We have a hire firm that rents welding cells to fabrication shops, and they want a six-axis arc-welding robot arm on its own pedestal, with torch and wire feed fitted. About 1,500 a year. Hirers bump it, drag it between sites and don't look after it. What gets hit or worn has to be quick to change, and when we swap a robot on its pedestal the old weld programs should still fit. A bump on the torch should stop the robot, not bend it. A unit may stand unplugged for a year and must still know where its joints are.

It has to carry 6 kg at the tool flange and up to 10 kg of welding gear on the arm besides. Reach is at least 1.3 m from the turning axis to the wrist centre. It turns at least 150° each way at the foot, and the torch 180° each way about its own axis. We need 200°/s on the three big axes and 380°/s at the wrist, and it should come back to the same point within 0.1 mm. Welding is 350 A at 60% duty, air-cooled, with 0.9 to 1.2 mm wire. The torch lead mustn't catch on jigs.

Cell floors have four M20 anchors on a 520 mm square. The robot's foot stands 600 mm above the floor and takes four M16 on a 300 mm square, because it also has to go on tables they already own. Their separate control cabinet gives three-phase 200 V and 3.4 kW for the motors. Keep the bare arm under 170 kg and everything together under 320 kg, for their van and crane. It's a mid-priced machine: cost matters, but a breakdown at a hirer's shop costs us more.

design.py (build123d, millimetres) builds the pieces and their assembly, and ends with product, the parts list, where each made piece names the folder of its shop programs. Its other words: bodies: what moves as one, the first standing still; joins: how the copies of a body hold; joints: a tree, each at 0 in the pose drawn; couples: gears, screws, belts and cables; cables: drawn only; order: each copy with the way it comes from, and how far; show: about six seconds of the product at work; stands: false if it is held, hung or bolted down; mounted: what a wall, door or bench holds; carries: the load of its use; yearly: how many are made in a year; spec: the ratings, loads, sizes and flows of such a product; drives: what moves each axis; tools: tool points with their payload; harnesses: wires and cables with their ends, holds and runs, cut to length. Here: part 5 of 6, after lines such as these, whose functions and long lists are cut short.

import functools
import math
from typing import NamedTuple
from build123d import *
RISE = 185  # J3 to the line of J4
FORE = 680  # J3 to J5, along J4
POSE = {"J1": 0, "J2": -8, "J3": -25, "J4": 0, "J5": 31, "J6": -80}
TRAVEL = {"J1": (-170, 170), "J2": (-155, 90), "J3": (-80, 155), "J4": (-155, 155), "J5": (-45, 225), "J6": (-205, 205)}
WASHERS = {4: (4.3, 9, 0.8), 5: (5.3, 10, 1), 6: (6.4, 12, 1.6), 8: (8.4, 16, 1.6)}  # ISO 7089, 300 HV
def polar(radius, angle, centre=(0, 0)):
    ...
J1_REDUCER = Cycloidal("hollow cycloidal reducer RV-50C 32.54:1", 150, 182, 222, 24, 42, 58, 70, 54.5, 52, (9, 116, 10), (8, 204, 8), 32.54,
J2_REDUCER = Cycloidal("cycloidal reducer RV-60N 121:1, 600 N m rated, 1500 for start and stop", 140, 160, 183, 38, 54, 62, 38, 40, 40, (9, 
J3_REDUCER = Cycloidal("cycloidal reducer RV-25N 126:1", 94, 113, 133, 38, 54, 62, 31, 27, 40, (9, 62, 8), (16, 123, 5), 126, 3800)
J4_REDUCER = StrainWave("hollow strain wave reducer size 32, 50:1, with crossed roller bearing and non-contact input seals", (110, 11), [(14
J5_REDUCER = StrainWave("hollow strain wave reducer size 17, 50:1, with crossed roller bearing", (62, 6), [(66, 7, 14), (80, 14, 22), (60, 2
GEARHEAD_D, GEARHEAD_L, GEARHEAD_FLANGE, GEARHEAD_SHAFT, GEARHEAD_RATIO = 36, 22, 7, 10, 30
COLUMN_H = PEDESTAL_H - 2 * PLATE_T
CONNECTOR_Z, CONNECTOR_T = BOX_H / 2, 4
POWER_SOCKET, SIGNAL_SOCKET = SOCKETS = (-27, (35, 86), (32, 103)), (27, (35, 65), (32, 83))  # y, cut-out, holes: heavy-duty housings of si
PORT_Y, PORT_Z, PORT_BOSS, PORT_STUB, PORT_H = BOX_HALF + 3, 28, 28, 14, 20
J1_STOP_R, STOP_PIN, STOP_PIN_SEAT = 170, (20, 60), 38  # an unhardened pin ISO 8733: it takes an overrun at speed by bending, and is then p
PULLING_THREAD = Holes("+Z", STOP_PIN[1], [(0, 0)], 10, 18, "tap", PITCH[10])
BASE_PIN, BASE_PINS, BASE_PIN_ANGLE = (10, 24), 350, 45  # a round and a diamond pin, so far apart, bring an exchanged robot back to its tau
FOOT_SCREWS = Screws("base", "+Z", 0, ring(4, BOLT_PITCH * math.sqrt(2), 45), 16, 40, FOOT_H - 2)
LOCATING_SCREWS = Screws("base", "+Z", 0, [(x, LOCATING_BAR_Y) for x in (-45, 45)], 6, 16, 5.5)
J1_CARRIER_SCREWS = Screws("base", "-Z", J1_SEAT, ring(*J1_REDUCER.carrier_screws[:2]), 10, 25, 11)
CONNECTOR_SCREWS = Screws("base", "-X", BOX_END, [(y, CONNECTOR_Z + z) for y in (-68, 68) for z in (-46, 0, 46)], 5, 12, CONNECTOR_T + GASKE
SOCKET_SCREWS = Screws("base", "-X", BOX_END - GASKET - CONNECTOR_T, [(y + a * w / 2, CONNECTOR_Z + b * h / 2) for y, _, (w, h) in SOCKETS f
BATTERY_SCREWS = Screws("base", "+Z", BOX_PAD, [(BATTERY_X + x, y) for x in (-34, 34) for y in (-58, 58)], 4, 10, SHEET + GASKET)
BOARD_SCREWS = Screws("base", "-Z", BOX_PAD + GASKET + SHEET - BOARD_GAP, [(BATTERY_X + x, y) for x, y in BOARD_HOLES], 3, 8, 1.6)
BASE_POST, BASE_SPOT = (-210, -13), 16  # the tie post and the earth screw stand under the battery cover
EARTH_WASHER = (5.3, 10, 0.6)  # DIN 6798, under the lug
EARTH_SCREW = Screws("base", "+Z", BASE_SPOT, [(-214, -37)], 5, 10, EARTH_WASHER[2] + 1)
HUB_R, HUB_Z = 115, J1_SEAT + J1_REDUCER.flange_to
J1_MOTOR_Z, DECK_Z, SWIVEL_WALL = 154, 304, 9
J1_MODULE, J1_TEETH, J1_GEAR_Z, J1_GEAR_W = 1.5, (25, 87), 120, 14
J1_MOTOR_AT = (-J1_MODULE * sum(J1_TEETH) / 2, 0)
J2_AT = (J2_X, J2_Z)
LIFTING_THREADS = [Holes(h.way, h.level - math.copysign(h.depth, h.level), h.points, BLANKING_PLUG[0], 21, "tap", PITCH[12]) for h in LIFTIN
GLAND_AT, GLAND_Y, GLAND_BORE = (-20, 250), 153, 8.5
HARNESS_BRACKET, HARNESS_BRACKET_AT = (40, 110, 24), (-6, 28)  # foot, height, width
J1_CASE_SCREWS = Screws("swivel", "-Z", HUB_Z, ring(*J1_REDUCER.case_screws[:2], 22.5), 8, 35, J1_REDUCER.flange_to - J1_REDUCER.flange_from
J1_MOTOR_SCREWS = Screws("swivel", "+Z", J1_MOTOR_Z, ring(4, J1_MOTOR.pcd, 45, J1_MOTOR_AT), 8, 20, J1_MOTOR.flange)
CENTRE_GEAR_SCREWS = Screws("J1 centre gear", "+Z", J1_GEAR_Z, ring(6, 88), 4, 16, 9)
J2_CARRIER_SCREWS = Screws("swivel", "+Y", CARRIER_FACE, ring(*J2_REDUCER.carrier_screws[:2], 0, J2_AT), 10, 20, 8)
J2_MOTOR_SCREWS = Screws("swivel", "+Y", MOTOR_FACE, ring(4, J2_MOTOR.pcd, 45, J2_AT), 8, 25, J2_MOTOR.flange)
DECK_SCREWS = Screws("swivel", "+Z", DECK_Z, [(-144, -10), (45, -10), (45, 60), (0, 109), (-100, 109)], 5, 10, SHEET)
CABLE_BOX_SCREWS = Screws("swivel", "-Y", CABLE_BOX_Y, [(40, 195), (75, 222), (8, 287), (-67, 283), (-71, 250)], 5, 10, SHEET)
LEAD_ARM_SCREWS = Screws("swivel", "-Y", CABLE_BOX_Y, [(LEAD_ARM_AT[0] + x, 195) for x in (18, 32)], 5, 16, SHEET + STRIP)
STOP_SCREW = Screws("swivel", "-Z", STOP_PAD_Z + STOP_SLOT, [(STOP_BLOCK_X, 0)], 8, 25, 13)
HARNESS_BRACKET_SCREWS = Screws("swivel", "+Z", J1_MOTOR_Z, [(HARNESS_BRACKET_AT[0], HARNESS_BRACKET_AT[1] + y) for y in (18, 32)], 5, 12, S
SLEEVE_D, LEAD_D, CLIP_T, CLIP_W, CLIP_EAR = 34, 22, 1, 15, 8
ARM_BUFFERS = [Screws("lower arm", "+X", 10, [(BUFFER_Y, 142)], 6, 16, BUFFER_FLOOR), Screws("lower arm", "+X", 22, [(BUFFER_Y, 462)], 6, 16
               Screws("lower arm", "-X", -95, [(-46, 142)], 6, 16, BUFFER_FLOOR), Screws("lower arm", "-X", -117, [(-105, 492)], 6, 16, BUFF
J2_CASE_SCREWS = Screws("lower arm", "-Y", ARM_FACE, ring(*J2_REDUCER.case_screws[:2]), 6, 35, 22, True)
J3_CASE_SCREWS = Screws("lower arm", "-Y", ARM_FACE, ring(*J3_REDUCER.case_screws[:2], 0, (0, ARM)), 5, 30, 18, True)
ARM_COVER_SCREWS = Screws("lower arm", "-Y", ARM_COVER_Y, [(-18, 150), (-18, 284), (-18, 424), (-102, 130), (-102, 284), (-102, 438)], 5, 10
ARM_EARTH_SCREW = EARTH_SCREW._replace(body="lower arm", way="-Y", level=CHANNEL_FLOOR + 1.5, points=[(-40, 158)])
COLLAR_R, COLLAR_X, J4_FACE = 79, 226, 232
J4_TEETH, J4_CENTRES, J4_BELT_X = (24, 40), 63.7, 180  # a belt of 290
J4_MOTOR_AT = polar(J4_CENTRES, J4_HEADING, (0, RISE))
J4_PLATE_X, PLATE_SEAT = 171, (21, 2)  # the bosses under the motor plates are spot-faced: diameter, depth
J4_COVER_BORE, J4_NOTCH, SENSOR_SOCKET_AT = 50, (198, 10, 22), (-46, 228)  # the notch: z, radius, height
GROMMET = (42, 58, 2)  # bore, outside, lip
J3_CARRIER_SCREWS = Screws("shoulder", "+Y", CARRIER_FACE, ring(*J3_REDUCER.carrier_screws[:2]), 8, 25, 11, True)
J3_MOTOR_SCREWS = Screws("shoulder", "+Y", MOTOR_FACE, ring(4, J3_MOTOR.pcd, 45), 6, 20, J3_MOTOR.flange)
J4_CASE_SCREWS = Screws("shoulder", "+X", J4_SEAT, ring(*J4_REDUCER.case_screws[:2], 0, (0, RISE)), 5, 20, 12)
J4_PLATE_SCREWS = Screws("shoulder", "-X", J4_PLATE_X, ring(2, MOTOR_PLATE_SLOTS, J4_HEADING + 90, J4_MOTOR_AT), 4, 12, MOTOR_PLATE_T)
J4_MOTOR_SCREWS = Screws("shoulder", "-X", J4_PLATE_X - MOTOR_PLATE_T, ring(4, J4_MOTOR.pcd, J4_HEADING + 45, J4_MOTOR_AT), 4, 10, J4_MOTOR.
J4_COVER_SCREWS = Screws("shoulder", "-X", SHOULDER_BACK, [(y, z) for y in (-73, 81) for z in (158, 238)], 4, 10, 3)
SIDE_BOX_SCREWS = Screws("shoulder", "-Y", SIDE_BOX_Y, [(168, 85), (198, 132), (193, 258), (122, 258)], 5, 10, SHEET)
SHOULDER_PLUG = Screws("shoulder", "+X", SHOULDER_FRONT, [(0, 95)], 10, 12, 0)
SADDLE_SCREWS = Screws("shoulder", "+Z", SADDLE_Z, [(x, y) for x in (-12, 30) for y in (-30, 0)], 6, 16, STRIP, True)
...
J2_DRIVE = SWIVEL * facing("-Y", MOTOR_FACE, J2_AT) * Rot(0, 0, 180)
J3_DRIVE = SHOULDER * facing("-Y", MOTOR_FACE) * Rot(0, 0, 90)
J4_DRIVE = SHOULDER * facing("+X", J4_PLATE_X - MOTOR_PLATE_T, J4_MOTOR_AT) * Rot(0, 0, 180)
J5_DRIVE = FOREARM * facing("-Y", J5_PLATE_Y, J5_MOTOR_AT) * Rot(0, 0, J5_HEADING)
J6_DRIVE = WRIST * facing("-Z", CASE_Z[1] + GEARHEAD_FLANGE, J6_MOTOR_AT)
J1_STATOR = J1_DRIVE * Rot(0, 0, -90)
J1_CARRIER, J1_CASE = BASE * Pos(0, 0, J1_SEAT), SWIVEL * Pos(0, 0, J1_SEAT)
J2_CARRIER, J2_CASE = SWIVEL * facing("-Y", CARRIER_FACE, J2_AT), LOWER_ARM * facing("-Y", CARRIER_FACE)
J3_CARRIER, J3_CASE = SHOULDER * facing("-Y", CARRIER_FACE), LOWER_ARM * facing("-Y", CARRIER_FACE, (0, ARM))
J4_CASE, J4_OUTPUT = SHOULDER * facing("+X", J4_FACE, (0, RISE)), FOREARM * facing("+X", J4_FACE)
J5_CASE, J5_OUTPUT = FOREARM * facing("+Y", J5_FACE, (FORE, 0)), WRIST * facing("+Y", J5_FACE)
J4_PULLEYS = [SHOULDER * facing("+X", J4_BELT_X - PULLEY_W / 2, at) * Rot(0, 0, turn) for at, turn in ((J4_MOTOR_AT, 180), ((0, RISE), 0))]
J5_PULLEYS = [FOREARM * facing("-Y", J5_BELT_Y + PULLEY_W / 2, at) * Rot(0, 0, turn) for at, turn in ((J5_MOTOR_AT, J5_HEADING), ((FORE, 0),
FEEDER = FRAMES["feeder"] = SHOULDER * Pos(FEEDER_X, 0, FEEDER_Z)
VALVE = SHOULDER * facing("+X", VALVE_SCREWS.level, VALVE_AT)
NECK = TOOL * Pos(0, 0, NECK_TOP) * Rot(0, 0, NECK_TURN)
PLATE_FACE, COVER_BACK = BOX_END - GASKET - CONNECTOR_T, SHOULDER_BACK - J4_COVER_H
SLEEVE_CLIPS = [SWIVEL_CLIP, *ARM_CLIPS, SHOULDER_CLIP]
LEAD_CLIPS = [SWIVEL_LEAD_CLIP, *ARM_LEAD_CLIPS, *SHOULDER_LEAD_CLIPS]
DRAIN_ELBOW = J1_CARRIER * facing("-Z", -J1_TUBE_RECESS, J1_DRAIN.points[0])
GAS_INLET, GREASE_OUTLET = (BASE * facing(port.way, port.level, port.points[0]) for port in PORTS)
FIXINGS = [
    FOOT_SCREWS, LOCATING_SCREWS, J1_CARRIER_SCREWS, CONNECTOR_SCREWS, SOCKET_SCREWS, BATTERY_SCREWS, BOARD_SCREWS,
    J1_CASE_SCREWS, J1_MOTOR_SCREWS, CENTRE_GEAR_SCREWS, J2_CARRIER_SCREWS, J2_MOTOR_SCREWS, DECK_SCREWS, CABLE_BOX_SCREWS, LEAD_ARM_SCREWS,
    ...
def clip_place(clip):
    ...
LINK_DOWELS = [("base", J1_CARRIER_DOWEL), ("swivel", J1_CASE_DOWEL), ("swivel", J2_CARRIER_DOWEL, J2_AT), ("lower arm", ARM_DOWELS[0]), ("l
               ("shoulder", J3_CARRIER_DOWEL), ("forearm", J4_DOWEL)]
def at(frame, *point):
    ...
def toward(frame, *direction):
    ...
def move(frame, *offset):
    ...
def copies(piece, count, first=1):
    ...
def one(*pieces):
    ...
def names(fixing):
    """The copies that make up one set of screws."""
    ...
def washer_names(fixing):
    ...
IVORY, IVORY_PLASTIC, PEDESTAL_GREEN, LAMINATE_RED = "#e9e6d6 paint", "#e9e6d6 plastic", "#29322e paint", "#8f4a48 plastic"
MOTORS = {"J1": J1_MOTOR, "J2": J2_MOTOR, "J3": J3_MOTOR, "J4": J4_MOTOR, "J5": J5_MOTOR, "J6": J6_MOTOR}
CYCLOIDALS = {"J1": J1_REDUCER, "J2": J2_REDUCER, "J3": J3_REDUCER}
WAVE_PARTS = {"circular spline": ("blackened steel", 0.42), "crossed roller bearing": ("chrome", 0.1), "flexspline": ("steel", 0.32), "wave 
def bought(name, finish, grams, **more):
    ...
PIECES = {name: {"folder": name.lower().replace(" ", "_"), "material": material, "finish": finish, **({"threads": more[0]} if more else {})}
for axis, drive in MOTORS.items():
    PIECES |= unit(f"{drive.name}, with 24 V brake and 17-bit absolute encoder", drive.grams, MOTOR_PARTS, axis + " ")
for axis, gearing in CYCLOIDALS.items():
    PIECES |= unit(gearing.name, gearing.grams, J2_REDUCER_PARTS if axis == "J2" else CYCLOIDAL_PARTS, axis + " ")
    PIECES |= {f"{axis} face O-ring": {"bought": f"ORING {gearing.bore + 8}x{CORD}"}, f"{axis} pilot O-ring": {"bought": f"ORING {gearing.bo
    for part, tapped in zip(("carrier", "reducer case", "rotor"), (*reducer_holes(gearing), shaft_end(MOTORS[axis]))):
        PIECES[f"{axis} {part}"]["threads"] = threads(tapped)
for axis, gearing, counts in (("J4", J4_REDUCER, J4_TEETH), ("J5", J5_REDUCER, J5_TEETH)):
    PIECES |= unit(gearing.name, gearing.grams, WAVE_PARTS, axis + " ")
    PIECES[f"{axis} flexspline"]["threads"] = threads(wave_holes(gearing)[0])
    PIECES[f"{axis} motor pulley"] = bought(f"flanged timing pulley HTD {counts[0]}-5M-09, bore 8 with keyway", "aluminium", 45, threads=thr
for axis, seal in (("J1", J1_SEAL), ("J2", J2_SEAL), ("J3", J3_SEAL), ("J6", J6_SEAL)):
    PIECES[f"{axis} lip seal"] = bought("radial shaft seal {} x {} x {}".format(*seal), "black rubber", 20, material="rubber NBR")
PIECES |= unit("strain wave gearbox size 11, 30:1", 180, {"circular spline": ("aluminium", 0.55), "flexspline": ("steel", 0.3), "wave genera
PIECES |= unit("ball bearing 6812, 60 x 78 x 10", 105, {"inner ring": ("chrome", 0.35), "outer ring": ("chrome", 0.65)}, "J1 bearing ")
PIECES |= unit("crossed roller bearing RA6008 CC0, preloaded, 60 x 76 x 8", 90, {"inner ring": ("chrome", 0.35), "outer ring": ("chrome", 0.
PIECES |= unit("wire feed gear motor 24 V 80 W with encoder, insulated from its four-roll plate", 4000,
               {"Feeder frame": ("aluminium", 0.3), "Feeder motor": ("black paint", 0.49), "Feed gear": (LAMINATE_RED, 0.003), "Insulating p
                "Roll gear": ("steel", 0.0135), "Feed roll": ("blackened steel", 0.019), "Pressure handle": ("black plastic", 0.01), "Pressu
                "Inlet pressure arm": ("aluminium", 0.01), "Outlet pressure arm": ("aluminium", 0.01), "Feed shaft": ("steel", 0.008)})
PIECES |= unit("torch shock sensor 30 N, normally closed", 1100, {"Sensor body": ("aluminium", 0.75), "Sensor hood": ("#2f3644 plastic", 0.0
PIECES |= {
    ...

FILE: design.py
    **{f"Washer M{size}": {"bought": f"ISO7089 M{size}"} for size in WASHERS},
    "Locating pin": bought("hardened locating pin {} x {}, round head".format(*BASE_PIN), "steel", 14), "Diamond pin": bought("hardened locating pin {} x {}, diamond head".format(*BASE_PIN), "steel", 12),
    "Stop pin": bought("parallel pin with pulling thread, ISO 8733, {} x {}".format(*STOP_PIN), "steel", 135, threads=threads(PULLING_THREAD)),
    "Capillary tube": bought("brass capillary tube 5 x 1.6 x 60", "brass", 9, material="brass C260"),
    "J1 shim": bought("shim ring 72 x 78 x 0.5", "steel", 3),
    "Grommet": bought(f"cable grommet {GROMMET[0]} for a hole of {J4_COVER_BORE}", "black rubber", 6, material="rubber CR"),
    "Harness grommet": bought("slit cable sealing grommet {} for a hole of {}".format(*WIRE_PLUG), "black rubber", 12, material="rubber CR"),
    "Grease plug": {"bought": "ISO4026 M8x8"}, "Set screw": {"bought": "ISO4026 M4x8"}, "Short set screw": {"bought": "ISO4026 M4x4"},
    **{f"Screw M{f.size}x{f.length}": {"bought": f"ISO4762 M{f.size}x{f.length}", "finish": "blackened steel"} for f in FIXINGS},
}
for piece, tapped in (("J1 input gear", [SUN_HOLES]), ("J6 circular spline", [GEARHEAD_HOLES]), ("J6 flexspline", [GEARHEAD_TIP]), ("Feeder frame", FEEDER_HOLES),
                      ("Roll gear", [HUB_HOLE]), ("Feed shaft", [FEED_SHAFT_END]), ("Feeder guard", [GUARD_HOLES]), ("Gas valve", [VALVE_HOLES]), ("Sensor body", [SENSOR_SCREWS.tapped()]), ("Torch holder", [NECK_SCREW.tapped(12)])):
    PIECES[piece]["threads"] = threads(*tapped)
PIECES["J2 reducer case"]["finish"] = PIECES[f"Screw M6x{J2_CASE_SCREWS.length}"]["finish"] = IVORY
PIECES["Feed gear"]["material"] = PIECES["Insulating plate"]["material"] = "phenolic laminate"
PIECES["Pressure handle"]["threads"] = [male(8, 0, -12)]
PIECES["Sensor body"]["threads"].append(male(SPIGOT[0], SENSOR_Z[1], SENSOR_Z[1] + SPIGOT[1], FINE))


# ---------------------------------------------------------------- bodies and joints
def housing(axis):
    return one(f"{axis} stator", f"{axis} brake", f"{axis} encoder")


def servo(axis):
    return housing(axis) + one(f"{axis} rotor")


def case_side(axis):
    return one(f"{axis} reducer case") + copies(f"{axis} main bearing", 2)


def carrier_side(axis):
    return one(f"{axis} carrier") + copies(f"{axis} cycloid disc", 2)


def crankshafts(axis):
    return copies(f"{axis} crankshaft", 3)


# The cycloid discs orbit, the belts run, the feeder's gears and rolls turn, its arms swing and the torch holder gives way; each is listed with the link that carries it
ROLL_GEARS, FEED_ROLLS, PRESSURE_ARMS = copies("Roll gear", 4), copies("Feed roll", 4), one("Inlet pressure arm", "Outlet pressure arm")
FEED_DRIVE = one("Feeder frame", "Insulating plate", "Feeder motor", "Feed shaft", "Feed gear")
FEEDER_PARTS = FEED_DRIVE + PRESSURE_ARMS + ROLL_GEARS + FEED_ROLLS + copies("Pressure spring", 2) + copies("Pressure handle", 2) + copies("Feeder bush", 3)
SENSOR_PARTS = one("Sensor body", "Sensor hood", "Torch holder")
BODIES = {
    "base": one("Floor plate", "Base"),
    "swivel": one("Swivel", "J1 pilot O-ring", "J1 bearing outer ring", "J1 lip seal", "J2 lip seal", "J2 face O-ring", "Stop block", "Harness bracket", "Deck cover", "Cable box cover",
                  "Lead arm", "J1 shim", "Nut M5", "Gland", "Sleeve clip", "Lead clip", "Grease plug") + copies("Grease nipple", 2) + copies("Blanking plug", 4) + copies("Half grommet", 2)
    + case_side("J1") + carrier_side("J2") + housing("J1") + housing("J2"),
    "lower arm": one("Lower arm", "Arm cover", "J2 pilot O-ring", "J3 pilot O-ring") + case_side("J2") + case_side("J3")
    + copies("Buffer", 4) + ["Earth screw-2", "Earth lock washer-2"] + copies("Sleeve clip", 2, 2) + copies("Lead clip", 2, 2) + copies("Grease plug", 4, 2),
    "shoulder": one("Shoulder", "Shoulder cover", "J4 cover", "Sensor socket", "Sensor socket nut", "J3 face O-ring", "J3 lip seal", "J4 circular spline", "J4 crossed roller bearing", "Motor plate",
                    "J4 belt", "Feeder bracket", "Feeder insulator", "Power fitting", "Gas nipple", "Gas valve", "Grommet", "Feeder guard", "Capillary tube")
    + carrier_side("J3") + housing("J3") + housing("J4") + FEEDER_PARTS + ["Sleeve clip-4", "Tie post-5", "Grease nipple-3", "Torch cable nut-2"] + copies("Lead clip", 2, 4) + copies("Long tie post", 2)
    + copies("Half grommet", 2, 3),
    "forearm": one("Forearm", "Forearm cover", "Harness grommet", "J4 flexspline", "J4 guard tube", "J5 circular spline", "J5 crossed roller bearing", "J5 belt") + housing("J5") + ["Motor plate-2"] + copies("Long tie post", 2, 3) + copies("Tie post", 2, 2),
    "wrist": one("Wrist housing", "Wrist cover", "J5 flexspline", "J5 guard tube", "J6 circular spline", "Gear case lid", "Bearing seat", "Bearing cap", "J6 bearing outer ring")
    + housing("J6") + copies("J6 lip seal", 2) + copies("Grease plug", 2, 6) + ["Tie post-4", "Small dowel-2"],
    "flange": one("Hollow flange", "J6 bearing inner ring", "Ring nut", "Small dowel", "Torch mount", "Torch bracket", "Sensor insulator", "Head insulator", "Torch cable nut", "Torch neck", "Neck pin", "Neck sleeve", "Neck liner",
                  "Gas diffuser", "Contact tip", "Nozzle insulator", "Nozzle")
    + SENSOR_PARTS + copies("Insulating bush", 4),
    "J1 centre gear": one("J1 centre gear", "J1 input gear", "J1 bearing inner ring"),
    "J1 rotor": one("J1 rotor", "J1 pinion", "J1 end washer", "J1 end screw"),
    "J2 rotor": one("J2 rotor", "J2 input gear", "J2 end screw"),
    "J3 rotor": one("J3 rotor", "J3 input gear", "J3 end screw"),
    "J4 input": one("J4 wave generator", "J4 pulley", "Short set screw"),
    "J4 rotor": one("J4 rotor", "J4 motor pulley", "Set screw"),
    "J5 input": one("J5 wave generator", "J5 pulley") + ["Set screw-3"],
    "J5 rotor": one("J5 rotor", "J5 motor pulley") + ["Set screw-2"],
    "J6 pinion": one("J6 flexspline", "J6 pinion", "J6 free wheel", "J6 end washer", "J6 end screw") + copies("Gear spring", 3),
    "J6 rotor": one("J6 rotor", "J6 wave generator"),
    **{crank: [crank] for axis in CYCLOIDALS for crank in crankshafts(axis)},
}
for fixing in FIXINGS:
    BODIES["shoulder" if fixing.body == "feeder" else fixing.body] += names(fixing) + washer_names(fixing)
for k, (body, *_) in enumerate(LINK_DOWELS, 1):
    BODIES[body].append(f"Dowel-{k}")


def hinge(name, on, moves, way, point=(0, 0), level=0):
    frame = FRAMES.get(moves, FRAMES[on])
    limits = {"range": [end - POSE[name] for end in TRAVEL[name]]} if name in TRAVEL else {}
    return {"name": name, "type": "hinge", "on": on, "moves": moves, "at": at(frame, *spot(way, level, point)), "axis": toward(frame, *WAYS[way]), **limits}


JOINTS = [
    hinge("J1", "base", "swivel", "+Z", level=HUB_Z), hinge("J2", "swivel", "lower arm", "-Y"), hinge("J3", "lower arm", "shoulder", "-Y"),
    hinge("J4", "shoulder", "forearm", "+X", level=J4_FACE), hinge("J5", "forearm", "wrist", "-Y"), hinge("J6", "wrist", "flange", "+Z"),
    hinge("J1 centre gear", "swivel", "J1 centre gear", "+Z", level=J1_GEAR_Z), hinge("J1 rotor", "swivel", "J1 rotor", "+Z", J1_MOTOR_AT, J1_MOTOR_Z),
    hinge("J2 rotor", "swivel", "J2 rotor", "-Y", J2_AT), hinge("J3 rotor", "shoulder", "J3 rotor", "-Y"),
    hinge("J4 input", "shoulder", "J4 input", "+X", (0, RISE), J4_BELT_X), hinge("J4 rotor", "shoulder", "J4 rotor", "+X", J4_MOTOR_AT, J4_BELT_X),
    hinge("J5 input", "forearm", "J5 input", "-Y", (FORE, 0), J5_BELT_Y), hinge("J5 rotor", "forearm", "J5 rotor", "-Y", J5_MOTOR_AT, J5_BELT_Y),
    hinge("J6 pinion", "wrist", "J6 pinion", "+Z", J6_MOTOR_AT, J6_GEAR_Z), hinge("J6 rotor", "wrist", "J6 rotor", "+Z", J6_MOTOR_AT),
]


def geared(follows, drive, ratio, follower, driver, **more):
    return {"follows": follows, "drive": drive, "ratio": ratio, "between": one(follower, driver), **more}


COUPLES = [
    geared("J1 centre gear", "J1", -J1_REDUCER.ratio, "J1 input gear", "J1 carrier", unit=True),
    geared("J1 rotor", "J1 centre gear", -J1_TEETH[1] / J1_TEETH[0], "J1 pinion", "J1 centre gear"),
    geared("J2 rotor", "J2 crankshaft-1", -J2_REDUCER.spur_ratio, "J2 input gear", "J2 crankshaft", unit=True),
    geared("J3 rotor", "J3 crankshaft-1", -J3_REDUCER.spur_ratio, "J3 input gear", "J3 crankshaft", unit=True),
    geared("J4 input", "J4", -J4_REDUCER.ratio, "J4 wave generator", "J4 flexspline", unit=True),
    {"follows": "J4 rotor", "drive": "J4 input", "between": one("J4 motor pulley", "J4 pulley"), "belt": "J4 belt-1"},
    geared("J5 input", "J5", -J5_REDUCER.ratio, "J5 wave generator", "J5 flexspline", unit=True),
    {"follows": "J5 rotor", "drive": "J5 input", "between": one("J5 motor pulley", "J5 pulley"), "belt": "J5 belt-1"},
    geared("J6 pinion", "J6", -J6_TEETH[1] / J6_TEETH[0], "J6 pinion", "Hollow flange"),
    geared("J6 rotor", "J6 pinion", -GEARHEAD_RATIO, "J6 wave generator", "J6 flexspline", unit=True),
]
for axis, body, carrier, sense in (("J1", "base", J1_CARRIER, 1), ("J2", "swivel", J2_CARRIER, 1), ("J3", "shoulder", J3_CARRIER, -1)):
    for crank, centre in zip(crankshafts(axis), CYCLOIDALS[axis].cranks):  # the case moves on by one pin for each turn of the cranks
        JOINTS.append({"name": crank, "type": "hinge", "on": body, "moves": crank, "at": at(carrier, *centre, HOLD_PLATE), "axis": toward(carrier, 0, 0, 1)})
        COUPLES.insert(0, {"follows": crank, "drive": axis, "ratio": sense * CYCLOIDALS[axis].pins, "between": [crank, f"{axis} reducer case-1"], "unit": True})
# Rated and peak N m: the motor's times the ratio (113, 120, 125, 83, 67, 56) and 0.6 to 0.8, or what the reducer bears if that is less.
# At full speed the motors of J1 to J3 run at 4,500 to 4,800 rpm, those of the wrist at 4,800 to 6,000.
RATINGS = {"J1": (290, 870, 240), "J2": (560, 1400, 240), "J3": (190, 570, 230), "J4": (24, 72, 430), "J5": (15, 34, 430), "J6": (6.2, 8.3, 630)}
DRIVES = [{"joint": axis, "by": one(f"{axis} stator", f"{axis} rotor"), "rated": rated, "peak": peak, "speed": speed, "brake": True} for axis, (rated, peak, speed) in RATINGS.items()]
# The J1 motor's flange, the J6 gearhead and both faces of the gear case lid are bedded on liquid gasket, which is not listed
JOINS = [
    ["Column-1", "Floor plate-1", "weld"], ["Top plate-1", "Column-1", "weld"],  # MAG fillet welds
    *([gusset, other, "weld"] for gusset in copies("Gusset", 4) for other in one("Floor plate", "Column", "Top plate")),
    *([standoff, "Battery cover-1", "press"] for standoff in copies("Standoff", 4)),
    *([*one(*pair), "press"] for pair in (("J1 bearing inner ring", "J1 centre gear"), ("J1 lip seal", "Swivel"), ("J2 lip seal", "Swivel"), ("J3 lip seal", "Shoulder"),
                                          ("J6 lip seal", "Bearing cap"), ("Small dowel", "Hollow flange"), ("Stop pin", "Base"),
                                          ("Stop sleeve", "Stop pin"), ("Locating pin", "Top plate"), ("Diamond pin", "Top plate"), ("Harness grommet", "Forearm"),
                                          ("Neck pin", "Torch neck"), ("Neck sleeve", "Torch neck"))),
    *([f"Dowel-{k}", f"{body.capitalize()}-1", "press"] for k, (body, *_) in enumerate(LINK_DOWELS, 1)),
    ["Capillary tube-1", "Power fitting-1", "solder"],
    ["Small dowel-2", "Wrist housing-1", "press"], ["J6 lip seal-2", "Wrist housing-1", "press"], ["Torch holder-1", "Torch neck-1", "clamp"],
]


# ---------------------------------------------------------------- order of assembly
def put(pieces, frame=None, way=None, travel=40):
    pieces = [pieces] if isinstance(pieces, str) else pieces
    step = {"put": [p if p[0] == "@" or p.rpartition("-")[2].isdigit() else f"{p}-1" for p in pieces]}
    return step | ({"from": toward(frame, *WAYS[way]), "travel": travel} if way else {})


def fasten(fixing, more=0):
    return put(names(fixing), FRAMES[fixing.body], fixing.way, fixing.length + 2 + more)


def fasten_on_washers(fixing, more=0):
    return [put(washer_names(fixing), FRAMES[fixing.body], fixing.way, 10 + more), fasten(fixing, more)]


def group(name, *steps):
    return {"group": name, "steps": list(steps)}


def cycloidal_set(axis, place, *more):
    rings = [{"put": one(f"{axis} pilot O-ring"), "in_place": "opened"}, put(f"{axis} face O-ring", place, "-Z", 10)]  # the first is stretched over the pilot
    return group(f"{axis} reducer", put(case_side(axis) + carrier_side(axis) + crankshafts(axis) + one("J1 input gear") * (axis == "J1")), *rings, *more)


def coaxial_drive(axis, carrier, drive, carrier_screws, motor_screws):
    """Reducer from the right, seal and motor from the left."""
    bolting = fasten_on_washers(carrier_screws, 15) if carrier_screws.washer else [fasten(carrier_screws, 15)]
    return [cycloidal_set(axis, carrier), put(f"@{axis} reducer", carrier, "+Z", 70), *bolting, put(f"{axis} lip seal", drive, "-Z", 20),
            group(f"{axis} motor", put(servo(axis)), put(f"{axis} input gear", drive, "+Z"), put(f"{axis} end screw", drive, "+Z", 60)),
            put(f"@{axis} motor", drive, "-Z", 100), fasten(motor_screws)]


def belt_motor(axis, drive, plate, pulley_place, set_screw, motor_screws):
    return group(f"{axis} motor", put(servo(axis)), put(plate, drive, "+Z", 30), fasten(motor_screws), put(f"{axis} motor pulley", drive, "+Z", 25), put(set_screw, pulley_place, "+Y", 25))


def wave_set(axis, place, pulley_place, set_screw):
    return group(f"{axis} reducer", put([f"{axis} {part}" for part in WAVE_PARTS]), put(f"{axis} pulley", place, "-Z", 25), put(set_screw, pulley_place, "+Y", 20))


def clipped(piece, clips):
    return [step for k, clip in enumerate(clips) for step in (put(f"{piece}-{k + 1}", FRAMES[clip.body], "-Y", 55), fasten(clip.screw))]


ORDER = [
    group("pedestal", put("Floor plate"), put("Column", BASE, "+Z"), put(copies("Gusset", 4), BASE, "+Z", COLUMN_H + 10), put("Top plate", BASE, "+Z")),
    put("@pedestal"), put(["Locating pin", "Diamond pin"], BASE, "+Z"), put("Locating bar", BASE, "+Z"), fasten(LOCATING_SCREWS, 6),
    group(
        "robot",
        put("Base"), put("Dowel", BASE, "+Z"), put("J1 guard tube", BASE, "+Z", 110), put("Drain elbow", BASE, "-Z", 50), put("Tie post", BASE, "+Z", 115),
        put("Stop pin", BASE, "+Z", 50), put("Stop sleeve", BASE, "+Z"), put(["Gas inlet", "Grease outlet"], BASE, "+Y"), put("Grease plug-8", BASE, "+Y", 15),
        group("swivel", put("Swivel"), put("Dowel-2", SWIVEL, "-Z"), put("Dowel-3", SWIVEL, "-Y"), put("J1 lip seal", SWIVEL, "-Z", 70), put("J1 shim", SWIVEL, "-Z", 60),
              group("centre gear", put("J1 centre gear"), put(["J1 bearing inner ring", "J1 bearing outer ring"], SWIVEL, "+Z")),
              cycloidal_set("J1", J1_CARRIER, put("@centre gear", SWIVEL, "+Z"), fasten(CENTRE_GEAR_SCREWS, 6)), put("@J1 reducer", SWIVEL, "-Z", 70), fasten(J1_CASE_SCREWS),
              put("Stop block", SWIVEL, "-Z"), fasten(STOP_SCREW, 10), put(["Grease plug", "Grease nipple"], SWIVEL, "+Z", 15), put("Grease nipple-2", SWIVEL, "-X", 15), put("Gland", SWIVEL, "+Y", 15)),
        put("@swivel", BASE, "+Z", 130), fasten(J1_CARRIER_SCREWS, 40),

        group("J1 motor", put(servo("J1")), put("J1 pinion", J1_DRIVE, "+Z"), put("J1 end washer", J1_DRIVE, "+Z"), put("J1 end screw", J1_DRIVE, "+Z")),
        put("@J1 motor", SWIVEL, "+Z", 205), fasten(J1_MOTOR_SCREWS), put("Harness bracket", SWIVEL, "+Z", 160), fasten(HARNESS_BRACKET_SCREWS),
        *coaxial_drive("J2", J2_CARRIER, J2_DRIVE, J2_CARRIER_SCREWS, J2_MOTOR_SCREWS),
        group("lower arm", put("Lower arm"), *(step for k, s in enumerate(ARM_BUFFERS) for step in (put(f"Buffer-{k + 1}", LOWER_ARM, s.way), fasten(s, 22))),
              put(copies("Grease plug", 4, 2), LOWER_ARM, "-Y", 15), put(copies("Dowel", 2, 4), LOWER_ARM, "+Y", 15)),
        put("@lower arm", SWIVEL, "-Y", 60), *fasten_on_washers(J2_CASE_SCREWS, 40),
        group("shoulder", put("Shoulder"), fasten(SHOULDER_PLUG), put("Dowel-6", SHOULDER, "-Y"), put("Grease nipple-3", SHOULDER, "-X", 15),
              *coaxial_drive("J3", J3_CARRIER, J3_DRIVE, J3_CARRIER_SCREWS, J3_MOTOR_SCREWS),
              wave_set("J4", J4_CASE, J4_PULLEYS[1], "Short set screw"), put("@J4 reducer", SHOULDER, "+X", 70), fasten(J4_CASE_SCREWS, 12),
              belt_motor("J4", J4_DRIVE, "Motor plate-1", J4_PULLEYS[0], "Set screw-1", J4_MOTOR_SCREWS),
              {"put": ["@J4 motor"], "path": [move(SHOULDER, -30, 0, 0), move(SHOULDER, 0, 0, -20), move(SHOULDER, -70, 0, 0)]},
              {"put": one("J4 belt"), "in_place": "threaded"}, fasten(J4_PLATE_SCREWS), put(copies("Long tie post", 2), SHOULDER, "-X", 70)),
        put("@shoulder", LOWER_ARM, "+Y", 20), *fasten_on_washers(J3_CASE_SCREWS, 35), put("J4 guard tube", FOREARM, "+X", 85),
        group("forearm", put("Forearm"), put("Dowel-7", FOREARM, "-X", 15), fasten(ROOT_SCREWS), put(copies("Long tie post", 2, 3), FOREARM, "-Y", 165),
              wave_set("J5", J5_CASE, J5_PULLEYS[1], "Set screw-3"), put("@J5 reducer", FOREARM, "-Y"), fasten(J5_CASE_SCREWS, 8),
              belt_motor("J5", J5_DRIVE, "Motor plate-2", J5_PULLEYS[0], "Set screw-2", J5_MOTOR_SCREWS), put("@J5 motor", FOREARM, "-Y", 115),
              {"put": one("J5 belt"), "in_place": "threaded"}, fasten(J5_PLATE_SCREWS, 6), put(copies("Tie post", 2, 2), FOREARM, "-Y", 15)),
        put("@forearm", FOREARM, "+X"), fasten(J4_OUTPUT_SCREWS), put("J5 guard tube", WRIST, "+Y", 50),
        group("wrist", put("Wrist housing"), put("Small dowel-2", WRIST, "-Y", 15), put("Grease plug-6", WRIST, "+X", 15), put("Grease plug-7", WRIST, "-X", 15), put("J6 lip seal-2", WRIST, "-Z", 50)),
        put("@wrist", WRIST, "+Y"), *(fasten(screws, 4) for screws in J5_OUTPUT_SCREWS),
        group("J6 drive", put(["J6 circular spline", "J6 wave generator", "J6 flexspline"]), put(servo("J6"), WRIST, "+Z", 25), fasten(J6_MOTOR_SCREWS)),
        put("@J6 drive", WRIST, "+Z", 135), fasten(GEARHEAD_SCREWS, 30),
        group("split pinion", put("J6 pinion"), put(copies("Gear spring", 3), WRIST, "-Z", 15), put("J6 free wheel", WRIST, "-Z", 15)),
        put("@split pinion", WRIST, "-Z"), put("J6 end washer", WRIST, "-Z"), put("J6 end screw", WRIST, "-Z"),
        group("flange", put("Bearing seat"), put(["J6 bearing inner ring", "J6 bearing outer ring"], WRIST, "-Z"), put("Hollow flange", WRIST, "+Z"), put("Ring nut", WRIST, "-Z"), put("Small dowel", WRIST, "-Z")),
        # The lid is swung aside about J6 until the gears are in mesh and the split pinion's pin is pulled; only then is it screwed down.
        put("Gear case lid", WRIST, "-Z"), put("@flange", WRIST, "-Z", 55), fasten(LID_SCREWS),
        group("cap", put("Bearing cap"), put("J6 lip seal", WRIST, "+Z")), put("@cap", WRIST, "-Z", 45), fasten(CAP_SCREWS, 5), put("Tie post-4", WRIST, "+Y", 15),
        group("feeder", put(FEED_DRIVE + ROLL_GEARS[::2]), put(copies("Feeder bush", 3), FEEDER, "+Y", 15), fasten(FEED_MOTOR_SCREWS), fasten(FEED_GEAR_SCREW),
              *(put(pair, FEEDER, "-Y") for pair in zip(PRESSURE_ARMS, ROLL_GEARS[1::2])), *(put(copies(piece, 2), FEEDER, "+Z") for piece in ("Pressure spring", "Pressure handle")),
              put(FEED_ROLLS[::2], FEEDER, "-Y"), put(FEED_ROLLS[1::2], FEEDER, "-Y"),
              *fasten_on_washers(ROLL_SCREWS), put("Feeder guard", FEEDER, "-Y"), fasten(GUARD_SCREWS), put("Feeder insulator", FEEDER, "-Z"), *fasten_on_washers(FEEDER_SCREWS),
              group("fitting", put("Power fitting"), put("Capillary tube", FEEDER, "-X", 70)), put("@fitting", FEEDER, "+X"), fasten(FITTING_SCREW), put("Gas nipple", FEEDER, "+Y", 10)),
        group("feeder bracket", put("Feeder bracket"), put("Gas valve", SHOULDER, "+X"), fasten(VALVE_SCREWS)),
        put("@feeder bracket", SHOULDER, "+Z"), *fasten_on_washers(SADDLE_SCREWS),
        group("connector plate", put("Connector plate"), put(["Power socket", "Signal socket"], BASE, "-X"), fasten(SOCKET_SCREWS)),
        put("Half grommet-1", SWIVEL, "-Y", 50), put("Half grommet-3", SHOULDER, "-Y", 50),
        put("Connector gasket", BASE, "-X"), put("@connector plate", BASE, "-X"), fasten(CONNECTOR_SCREWS),
        *clipped("Sleeve clip", SLEEVE_CLIPS), put("Half grommet-2", SWIVEL, "-Y"), put("Half grommet-4", SHOULDER, "-Y"), put("Harness grommet", FOREARM, "-Z", 110),
        put("Earth lock washer", BASE, "+Z", 110), put("Earth screw", BASE, "+Z", 115),
        put("Earth lock washer-2", LOWER_ARM, "-Y", 50), put("Earth screw-2", LOWER_ARM, "-Y", 60),
        group("battery", put("Battery cover"), put(copies("Standoff", 4), BASE, "+Z", 12), put("Battery board", BASE, "-Z"), fasten(BOARD_SCREWS)),
        put("Battery gasket", BASE, "+Z"), put("@battery", BASE, "+Z"), fasten(BATTERY_SCREWS),
        put("Deck cover", SWIVEL, "+Z", 20), fasten(DECK_SCREWS), put("Cable box cover", SWIVEL, "-Y"), fasten(CABLE_BOX_SCREWS), put("Lead arm", SWIVEL, "-Y"), fasten(LEAD_ARM_SCREWS),
        put("Arm cover", LOWER_ARM, "-Y"), fasten(ARM_COVER_SCREWS), put("Shoulder cover", SHOULDER, "-Y"), fasten(SIDE_BOX_SCREWS),
        group("J4 cover", put("J4 cover"), put("Sensor socket", SHOULDER, "-X"), put("Sensor socket nut", SHOULDER, "+X", 55), put("Grommet", SHOULDER, "-X", 15)),
        put("@J4 cover", SHOULDER, "-X", 60), fasten(J4_COVER_SCREWS, 50),
        put("Forearm cover", FOREARM, "-Y"), fasten(BEAM_COVER_SCREWS, 5), put("Wrist cover", WRIST, "+Y", 60), fasten(WRIST_COVER_SCREWS, 40),
        put("@feeder", SHOULDER, "+Z", 20), *fasten_on_washers(INSULATOR_SCREWS, FEEDER_H + 30),
        put("Tie post-5", SHOULDER, "-X", 15), *clipped("Lead clip", LEAD_CLIPS), put("Nut M5", SWIVEL, "+Y", 10), fasten(LUG_SCREW),
        group("torch mount", put("Torch mount"), put("Torch bracket", TOOL, "-Z"), fasten(LEG_SCREWS, 8), put("Head insulator", TOOL, "+X"), put(copies("Insulating bush", 4), TOOL, "+X", 30)),
        put("@torch mount", TOOL, "-Z"), fasten(FLANGE_SCREWS, 6),
        group("neck", put("Torch neck"), put("Gas diffuser", NECK * NECK_END, "+Z"), {"put": one("Neck sleeve"), "along": "Torch neck-1"}, put("Neck pin", NECK, "-X", 15),
              *(put(piece, NECK * NECK_END, "+Z", 95) for piece in ("Contact tip", "Nozzle insulator", "Nozzle"))),
        group("torch", put(SENSOR_PARTS), put("@neck", TOOL, "-Z"), fasten(NECK_SCREW, 10), {"put": one("Neck liner"), "in_place": "threaded"}, put("Torch cable nut", TOOL, "+Z")),
        put("Sensor insulator", TOOL, "-X"), put("@torch", TOOL, "-X", 60), fasten(SENSOR_SCREWS, 8), put("Torch cable nut-2", SHOULDER, "+X", 400),
    ),
    put("@robot", BASE, "+Z", 60),  # by crane, on four hoist rings
    *(put(f"Blanking plug-{k}", SWIVEL, thread.way, 15) for k, thread in enumerate(LIFTING_THREADS, 1)),
    *({"put": [screw], "path": [move(BASE, 0, 0, FOOT_SCREWS.length + 6), move(BASE, x, y, 0)]} for screw, (x, y) in zip(names(FOOT_SCREWS), FOOT_SCREWS.points)),
]

# ---------------------------------------------------------------- wiring
# The controller's cabinet is left out. It feeds the two base sockets, and its stop button opens the drives' contactor and the brake supply.
#   Power socket: 200 V three-phase from one servo amplifier an axis (6, 12.5, 4, 1.4, 0.9 and 0.6 A for J1 to J6); 24 V, 3.3 A from six brake
#                 outputs; 24 V, 4 A from the feeder's drive; earth, on the leading contacts. The peaks of J1 and J2, 18 and 31 A, pass
#                 contacts of 40 A and M23 motor plugs; the 12 A of J3 pass contacts of 16 A.
#   Signal socket: 5 V, 1 A, and one RS-485 pair and its screen for each encoder; the feeder's encoder; the shock sensor's 24 V stop input;
#                 24 V, 0.2 A from the gas valve's output.
#   Battery board: 3.6 V, 0.4 mA to the six encoders. The welding source sends its current through the lead on the arm's side.
# Plug pairs part the wiring behind J4 and before J5, so that forearm and wrist come off, and both belts are changed, without drawing a wire.
WELD_A, WELD_DUTY = 350, 0.6
WELD_RMS = round(WELD_A * math.sqrt(WELD_DUTY))


def end(copy, by, frame, point, out, **more):
    return {"on": copy, "by": by, "at": at(frame, *point), "out": toward(frame, *out), **more}


def inline(body, by, point, out, row, mates):
    frame = FRAMES[body]
    return {"body": body, "by": by, "at": at(frame, *point), "out": toward(frame, *out), "row": toward(frame, *row), "mates": mates}


def fork(frame, point, along):
    return {"at": at(frame, *point), "along": toward(frame, *along)}


def tie(copy, frame, point, along):
    return {"tie": copy, **fork(frame, point, along)}


def clip_holds(piece, clips):
    return {f"clip{k}": {"by": f"{piece}-{k}", **fork(clip_place(clip), (0, 0, clip.d / 2 + CLIP_T), (1, 0, 0))} for k, clip in enumerate(clips, 1)}


def via(frame, *points):
    return [at(frame, *point) for point in points]


def covered(cover, *run):
    return {"via": list(run), "cover": cover}


def socket_end(copy, y, places):
    pins = {pin: at(BASE, PLATE_FACE + 4, y + u, CONNECTOR_Z + v) for pin, (u, v, _) in places.items()}
    return end(copy, "ferrule", BASE, (PLATE_FACE + 4, y, CONNECTOR_Z), (1, 0, 0), pins=pins, keyed="housings of two sizes")  # crimp contacts that click into the insert


# Each motor: its place, its phase wires and their amps, and the way the cables leave a large one.
SUPPLY = {"J1": (J1_STATOR, "AWG16", 6, (0, 1, 0)), "J2": (J2_DRIVE, "AWG14", 12.5, (0, 1, 0)), "J3": (J3_DRIVE, "AWG18", 4, (0, -1, 0)),
          "J4": (J4_DRIVE, "AWG22", 1.4, None), "J5": (J5_DRIVE, "AWG24", 0.9, None), "J6": (J6_DRIVE, "AWG24", 0.6, None)}
MOTOR_PINS, ENCODER_PINS = 6, 7
SMALL_PLUGS, J6_PLUGS, DOUBLE_PLUGS = ("Micro-Fit 2x3", "Nano-Fit 2x4"), ("Micro-Fit 2x3", "DF11 2x4"), ("Micro-Fit 2x6", "Nano-Fit 2x7")
PAIR = {"kind": "3x0.14 screened twisted robot cable", "d": 2.4}  # the third wire is the screen's drain


def motor_ends(axis, **more):
    place, _, _, way_out = SUPPLY[axis]
    lie = {"row": toward(place, 0, 0, 1), "exit": toward(place, *way_out)} if way_out else {"row": toward(place, 0, 1, 0)}
    sockets = zip("me", ("brake", "encoder" if way_out else "brake"), (power_plug(MOTORS[axis])[0], "M12 8") if way_out else J6_PLUGS if axis == "J6" else SMALL_PLUGS, motor_sockets(MOTORS[axis]))
    return {axis + role: end(f"{axis} {part}-1", plug, place, mouth, way_out, row=lie["row"], **more) if mouth[1] else end(f"{axis} {part}-1", plug, place, mouth, (1, 0, 0), **lie, **more)
            for role, part, plug, mouth in sockets}


def pins(plug, count, skip=0):
    return [f"{plug}.{skip + k + 1}" for k in range(count)]


def motor_wires(axis, starts, ends):
    _, gauge, amps, large = SUPPLY[axis]
    brake = 0.8 if large else 0.3
    cores = [("U", gauge, "red", amps), ("V", gauge, "white", amps), ("W", gauge, "black", amps), ("PE", gauge, "green-yellow", 0), ("BK+", "AWG22", "yellow", brake), ("BK-", "AWG22", "blue", brake)]
    return [[f"{axis} {net}", a, b, f"{size} PTFE flex 600 V {colour}", load] for a, b, (net, size, colour, load) in zip(starts, ends, cores)]


def encoder_wires(axis, starts, ends):
    """Supply and battery, then the data pair and its screen."""
    cores = [(f"{axis} 5V", "AWG22", "red", 0.15), (f"{axis} 0V", "AWG22", "black", 0.15), ("BAT+", "AWG24", "orange", 0.001), ("BAT-", "AWG24", "grey", 0.001),
             (f"{axis} D+", "AWG26", "white", 0.01), (f"{axis} D-", "AWG26", "green", 0.01), (f"{axis} FG", "AWG26", "brown", 0)]
    return [[net, a, b, f"{size} PTFE flex {colour}", load] for a, b, (net, size, colour, load) in zip(starts, ends, cores)]


def screened(wires):
    """Those wires as the cores of one screened pair."""
    cores = [[net, a.split(".")[1], b.split(".")[1], size.split()[-1], load] for net, a, b, size, load in wires]
    return PAIR | {"from": wires[0][1].split(".")[0], "to": wires[0][2].split(".")[0], "cores": cores}


def connect(harness, axis, starts, ends):
    """Adds one axis to a harness. Starts and ends are each the motor's pins and the encoder's."""
    encoder = encoder_wires(axis, starts[1], ends[1])
    harness["wires"] += motor_wires(axis, starts[0], ends[0]) + encoder[:4]
    harness["cables"].append(screened(encoder[4:]))


def plug_pins(pair, place=0):
    return pins(pair + "m", MOTOR_PINS, place * MOTOR_PINS), pins(pair + "e", ENCODER_PINS, place * ENCODER_PINS)


def shoulder_plugs(side, mates):
    """They lie across the belt room, under the torch cable."""
    return {"X4" + role: inline("shoulder", plug, (x, 0, 150), (0, side, 0), (0, 0, 1), f"{mates}.X4{role}") for role, plug, x in zip("me", DOUBLE_PLUGS, (133, 147))}


BEAM_RUN_Y, POST_RUN_X = BEAM_Y[0] - POST_L + 5, J4_PLATE_X - LONG_POST_L + 3
BEAM_PLUG_R, BEAM_LANE = sum(BEAM_POST_R) / 2, 8


def on_beam(radius, up=0):
    """A point under the forearm cover, so far from J5 and so far above the line of the belt's pulleys."""
    return spot("-Y", BEAM_RUN_Y, polar(up, J5_HEADING - 90, polar(radius, J5_HEADING, (FORE, 0))))


def beam_way(turn):
    return spot("-Y", 0, polar(1, J5_HEADING + turn))


def beam_plug(role, turn, mates):
    plug, up = (J6_PLUGS[0], -BEAM_LANE) if role == "m" else (J6_PLUGS[1], BEAM_LANE)
    return {"X5" + role: inline("forearm", plug, on_beam(BEAM_PLUG_R, up), beam_way(turn), beam_way(90), f"{mates}.X5{role}")}


SENSOR_Y, SENSOR_SOCKET_Z = -SENSOR_SOCKET_AT[0], SENSOR_SOCKET_AT[1]
GAS_HOSE, ARM_SLEEVE = {"kind": "PU hose 6x4", "d": 6}, f"sleeve {SLEEVE_D - 1}"
ARM_HARNESS = {
    "name": "Arm", "after": "@connector plate",
    "ends": {
        "power": socket_end("Power socket-1", POWER_SOCKET[0], POWER_CONTACTS | EARTH_CONTACTS), "signal": socket_end("Signal socket-1", SIGNAL_SOCKET[0], SIGNAL_CONTACTS),
        "battery": {"board": "Battery board-1", "ref": "J1"},
        "earth": end("Earth screw-1", "ring M5", BASE, (*EARTH_SCREW.points[0], BASE_SPOT + EARTH_WASHER[2]), (-1, -0.3, 0), row=toward(BASE, 0, 0, 1)),
        "arm earth": end("Earth screw-2", "ring M5", LOWER_ARM, spot("-Y", ARM_EARTH_SCREW.level - EARTH_WASHER[2], ARM_EARTH_SCREW.points[0]), (-0.1, -0.3, 1), row=toward(LOWER_ARM, 0, -1, 0)),
        "gas": end("Gas inlet-1", "fitting", GAS_INLET, (0, 0, -PORT_STUB), (0, 0, -1)),
        "sensor": end("Sensor socket-1", "solder", SHOULDER, (COVER_BACK + 11, SENSOR_Y, SENSOR_SOCKET_Z), (1, 0, 0), row=toward(SHOULDER, 0, 1, 0), pitch=3),
        "feeder": end("Feeder motor-1", "M17 7", FEEDER, FEEDER_SOCKET, (0, 0, -1), row=toward(FEEDER, 0, 1, 0), exit=toward(FEEDER, 1, 0, 0), keyed="insert coded unlike the servomotors'", fitted_in_place=True),
        "coil": end("Gas valve-1", "spade 4.8", VALVE, (0, 0, 56), (0, 0, 1), row=toward(VALVE, 0, 1, 0), pitch=10),
        "valve": end("Gas valve-1", "fitting", VALVE, (25, 0, 16), (1, 0, 0)),
        **motor_ends("J1"), **motor_ends("J2", fitted_in_place=True), **motor_ends("J3", fitted_in_place=True), **motor_ends("J4"), **shoulder_plugs(-1, "Forearm"),
    },
    "wires": [["PE", "power.PE1", "earth.1", "AWG16 PTFE flex green-yellow"], ["PE", "power.PE2", "arm earth.1", "AWG16 PTFE flex green-yellow"],
              ["FEED+", "power.D15", "feeder.1", "AWG18 PTFE flex red", 4], ["FEED-", "power.D16", "feeder.2", "AWG18 PTFE flex black", 4],
              ["GAS+", "signal.41", "coil.1", "AWG22 PTFE flex orange", 0.2], ["GAS-", "signal.42", "coil.2", "AWG22 PTFE flex blue", 0.2],
              ["SHOCK1", "signal.36", "sensor.1", "AWG22 PTFE flex brown", 0.02], ["SHOCK2", "signal.37", "sensor.2", "AWG22 PTFE flex white", 0.02],
              ["FEED 5V", "signal.31", "feeder.3", "AWG24 PTFE flex red", 0.05], ["FEED 0V", "signal.32", "feeder.4", "AWG24 PTFE flex black", 0.05]],
    "cables": [GAS_HOSE | {"from": "gas", "to": "valve"},
               PAIR | {"from": "signal", "to": "feeder", "cores": [["FEED A", "33", "5", "white", 0.01], ["FEED B", "34", "6", "green", 0.01], ["FEED FG", "35", "7", "brown", 0]]}],
    "holds": {
        **clip_holds("Sleeve clip", SLEEVE_CLIPS),
        "floor": tie("Tie post-1", BASE, (BASE_POST[0], 0, BASE_SPOT + POST_L / 2), (1, 0, 0)),
        "deck": tie("Harness bracket-1", SWIVEL, (HARNESS_BRACKET_AT[0], 16.5, 246), (0, 0, 1)),
        "gland": {"by": "Gland-1", **fork(SWIVEL, (GLAND_AT[0], GLAND_Y + 8, GLAND_AT[1]), (0, 1, 0))},
        "J2 fork": fork(SWIVEL, (45, 170, 300), (0.6, -0.5, 0.6)),
        "right": tie("Long tie post-1", SHOULDER, (POST_RUN_X, SHOULDER_POSTS[0][0], 192), (0, 1, 0)),
        "left": tie("Long tie post-2", SHOULDER, (POST_RUN_X, SHOULDER_POSTS[1][0], 190.5), (-1, 1, 0)),
        "J3 fork": fork(SHOULDER, (80, 130, 150), (-0.3, 0, -1)),
    },
    "runs": [
        ["power", 110, "floor"], ["signal", 110, "floor"], ["gas", 110, *via(BASE, (-252, 18, 24)), "floor"], ["battery", 150, *via(BASE, (-255, 30, 65)), "floor"], ["earth", 100, *via(BASE, (-250, -25, 18)), "floor"],
        # Through J1 the wires lie loose, so that each twists by itself, and a bow under the floor gives them length.
        ["floor", 505, *via(BASE, (-150, 0, 21), (-100, -35, 16), (-45, -68, 15), (0, -40, 16), (0, 0, 60), (0, 0, 150)), "deck"],
        ["deck", 140, *via(SWIVEL, (10, 25, 280), (35, 50, 268)), "J1m"], ["deck", 135, *via(SWIVEL, (-4, 38, 288)), "J1e"],
        covered("ties", "deck", 180, *via(SWIVEL, (12, 45, 285), (12, 95, 258)), "gland"),
        covered("sleeve", "gland", 135, *via(SWIVEL, (0, 208, 265)), "J2 fork"), covered("sleeve", "J2 fork", 75, "J2m"), covered("sleeve", "J2 fork", 135, "J2e"),
        covered("sleeve", "deck", 265, *via(SWIVEL, (-12, -12, 278), (-26, -62, 255), (-35, -105, 230), (-10, -125, 215)), "clip1"),
        covered(ARM_SLEEVE, "clip1", 402, *via(SWIVEL, (85, -120, 310), (128, -118, 385), (133, -118, 438), (112, -117, 490)), "clip2"),
        covered("braid", "clip2", 303, *via(LOWER_ARM, (-68, -109, 200), (-72, -107, 290), (-72, -109, 390)), "clip3"),
        ["clip2", 130, *via(LOWER_ARM, (-54, -112, 195), (-44, -106, 208)), "arm earth"],
        covered(ARM_SLEEVE, "clip3", 368, *via(LOWER_ARM, (-40, -117, 504), (18, -114, 562), (86, -108, 596)), "clip4"),
        covered("ties", "clip4", 175, *via(SHOULDER, (176, -108, 140), (160, -110, 182), (138, -85, 194)), "right"),
        ["right", 85, "J4m"], ["right", 110, "J4e"], ["right", 70, "X4m"], ["right", 70, "X4e"],
        ["right", 118, *via(SHOULDER, (POST_RUN_X - 2, 0, 215)), "left"], ["left", 125, *via(SHOULDER, (110, 50, 225)), "sensor"],
        covered("sleeve", "left", 130, *via(SHOULDER, (108, 72, 196), (97, 92, 198), (88, 120, 190)), "J3 fork"),
        covered("sleeve", "J3 fork", 105, "J3m"), covered("sleeve", "J3 fork", 125, "J3e"),
        covered("sleeve", "J3 fork", 205, *via(SHOULDER, (30, 135, 108)), "feeder"),
        covered("sleeve", "J3 fork", 305, *via(SHOULDER, (30, 95, 108), (-100, 60, 70)), "coil"),
        covered("sleeve", "J3 fork", 365, *via(SHOULDER, (30, 110, 105), (-100, 95, 65), (-170, 90, 65)), "valve"),
    ],
}
FOREARM_HARNESS = {
    "name": "Forearm", "after": "@connector plate", "wires": [], "cables": [],
    "ends": shoulder_plugs(1, "Arm") | motor_ends("J5") | beam_plug("m", 0, "J6 motor lead") | beam_plug("e", 0, "J6 encoder lead"),
    "holds": {
        "J4 in": tie("Long tie post-2", SHOULDER, (POST_RUN_X, SHOULDER_POSTS[1][0], 171), (-1, 0.5, 0.2)),
        "bay": tie("Long tie post-3", FOREARM, (BAY_POST.points[0][0] + 8.5, 10, BAY_POST.points[0][1]), (0, 0, 1)),
        "pulley": tie("Long tie post-4", FOREARM, (PULLEY_POST.points[0][0], BEAM_RUN_Y + 1, PULLEY_POST.points[0][1] + 7), (1, -0.2, -0.3)),
        "beam": tie("Tie post-3", FOREARM, on_beam(BEAM_POST_R[1], -7), beam_way(180)),
    },
    "runs": [
        ["X4m", 65, "J4 in"], ["X4e", 65, "J4 in"],
        # A closed, greased PTFE sleeve keeps these wires from the torch cable in the bore of J4.
        covered("sleeve 8", "J4 in", 340, *via(SHOULDER, (106, 44, 178), (108, 20, 190), (135, 10, 194), (165, 8, 193), (225, 8, 193)), *via(FOREARM, (300, 5, 25)), "bay"),
        ["bay", 75, "J5m"], ["bay", 70, "J5e"],
        covered("braid", "bay", 195, *via(FOREARM, (330, -20, 112), (325, -85, 98), (338, -116, 76)), "pulley", 104, "beam"),
        ["beam", 50, "X5m"], ["beam", 56, "X5e"],
    ],
}
POWER_PINS = {"J1": "A1 A2 A3 A4 D1 D2", "J2": "B1 B2 B3 B4 D3 D4", "J3": "C1 C2 C3 C4 D5 D6",
              "J4": "C5 C6 C7 C8 D7 D8", "J5": "A5 A6 A7 D13 D9 D10", "J6": "B5 B6 B7 D14 D11 D12"}  # phases, earth, brake
for k, axis in enumerate(SUPPLY):
    signal = pins("signal", 5, 5 * k)
    at_base = [f"power.{pin}" for pin in POWER_PINS[axis].split()], signal[:2] + pins("battery", 2, 2 * k) + signal[2:]
    connect(ARM_HARNESS, axis, at_base, plug_pins(axis) if k < 4 else plug_pins("X4", k - 4))
connect(FOREARM_HARNESS, "J5", plug_pins("X4", 0), plug_pins("J5"))
connect(FOREARM_HARNESS, "J6", plug_pins("X4", 1), plug_pins("X5"))


def j6_lead(name, role, wires, side, lengths, cables=()):
    """Fine single wires and one thin screened pair cross J5 loose, each twisting by itself: 135 degrees each way on the 90 mm that lie along the axis."""
    turn = polar(3 * side, J5_HEADING - 90, (FORE - 1, 0))
    run = ["X5" + role, lengths[0], "J5 in", lengths[1], *via(FOREARM, *(spot("-Y", y, turn) for y in (-114, -76, -52))), "J5 out", lengths[2], "J6" + role]
    return {"name": name, "after": "@connector plate", "ends": beam_plug(role, 180, "Forearm") | {"J6" + role: motor_ends("J6")["J6" + role]},
            "holds": {"J5 in": tie("Tie post-2", FOREARM, on_beam(BEAM_POST_R[0], 6 * side), beam_way(180)),
                      "J5 out": tie("Tie post-4", WRIST, (WRIST_POST[0], CHEEK_Y + POST_L - 3.5 + 2.5 * side, WRIST_POST[1] + 6), (1, 0, 0.3))},
            "runs": [run], "wires": wires, "cables": list(cables)}


TORSION_PAIR = {"kind": "3x0.05 screened twisted flex robot cable", "d": 1.6}
J6_ENCODER = encoder_wires("J6", plug_pins("X5")[1], plug_pins("J6")[1])
J6_LEADS = [j6_lead("J6 motor lead", "m", motor_wires("J6", plug_pins("X5")[0], plug_pins("J6")[0]), -1, (50, 214, 39)),
            j6_lead("J6 encoder lead", "e", J6_ENCODER[:4], 1, (54, 220, 60), [screened(J6_ENCODER[4:]) | TORSION_PAIR])]
GREASE_DRAIN = {
    "name": "Grease drain", "after": "@connector plate", "holds": {},
    "ends": {"elbow": end("Drain elbow-1", "fitting", DRAIN_ELBOW, (-ELBOW[1], 0, ELBOW[0]), (-1, 0, 0)),
             "outlet": end("Grease outlet-1", "fitting", GREASE_OUTLET, (0, 0, -PORT_STUB), (0, 0, -1))},
    "runs": [["elbow", 240, *via(BASE, (-150, 28, 20), (-200, 36, 26)), "outlet"]],
    "cables": [{"kind": "PU hose 8x6", "d": 8, "from": "elbow", "to": "outlet"}],
}
LEAD_TAIL, LEAD_TAIL_WAY = (-332, -90, 175), (-1, 0.6, -0.1)
WELDING_LEAD = {
    "name": "Welding lead", "after": "@feeder",
    "ends": {"source": {"by": "open", "body": "swivel", "at": at(SWIVEL, *(Vector(LEAD_TAIL) + 18 * Vector(LEAD_TAIL_WAY))), "out": toward(SWIVEL, *(-c for c in LEAD_TAIL_WAY))},
             "lug": end(names(LUG_SCREW)[0], "ring M8", SHOULDER, spot("-Y", LUG_SCREW.level, LUG_SCREW.points[0]), (0.3, -0.4, 0.87), row=toward(SHOULDER, 0, -1, 0))},
    "holds": clip_holds("Lead clip", LEAD_CLIPS) | {"loop": tie("Tie post-5", SHOULDER, (92, -128.5, 182), (-0.25, 0.78, 0.57))},
    "runs": [covered(f"sleeve {LEAD_D - 1}", "source", 315, *via(SWIVEL, (-160, -190, 160)), "clip1", 545, *via(SWIVEL, (-50, -235, 350), (60, -210, 470)), "clip2", 258, "clip3",
                     465, *via(LOWER_ARM, (-108, -158, 480), (-112, -162, 550), (-50, -162, 600), (63, -156, 611)), "clip4", 82, "clip5"),
             covered("sleeve", "clip5", 295, *via(SHOULDER, (128, -165, 258), (118, -215, 266), (108, -248, 222), (105, -205, 178)), "loop", 200, *via(SHOULDER, (48, -92, 236), (28, -55, 236)), "lug")],
    "wires": [["WELD", "source.1", "lug.1", "35 mm2 silicone black", WELD_RMS / 2]] * 2,  # two ropes bend better than one, and fill the lug's 70 mm2 barrel
}
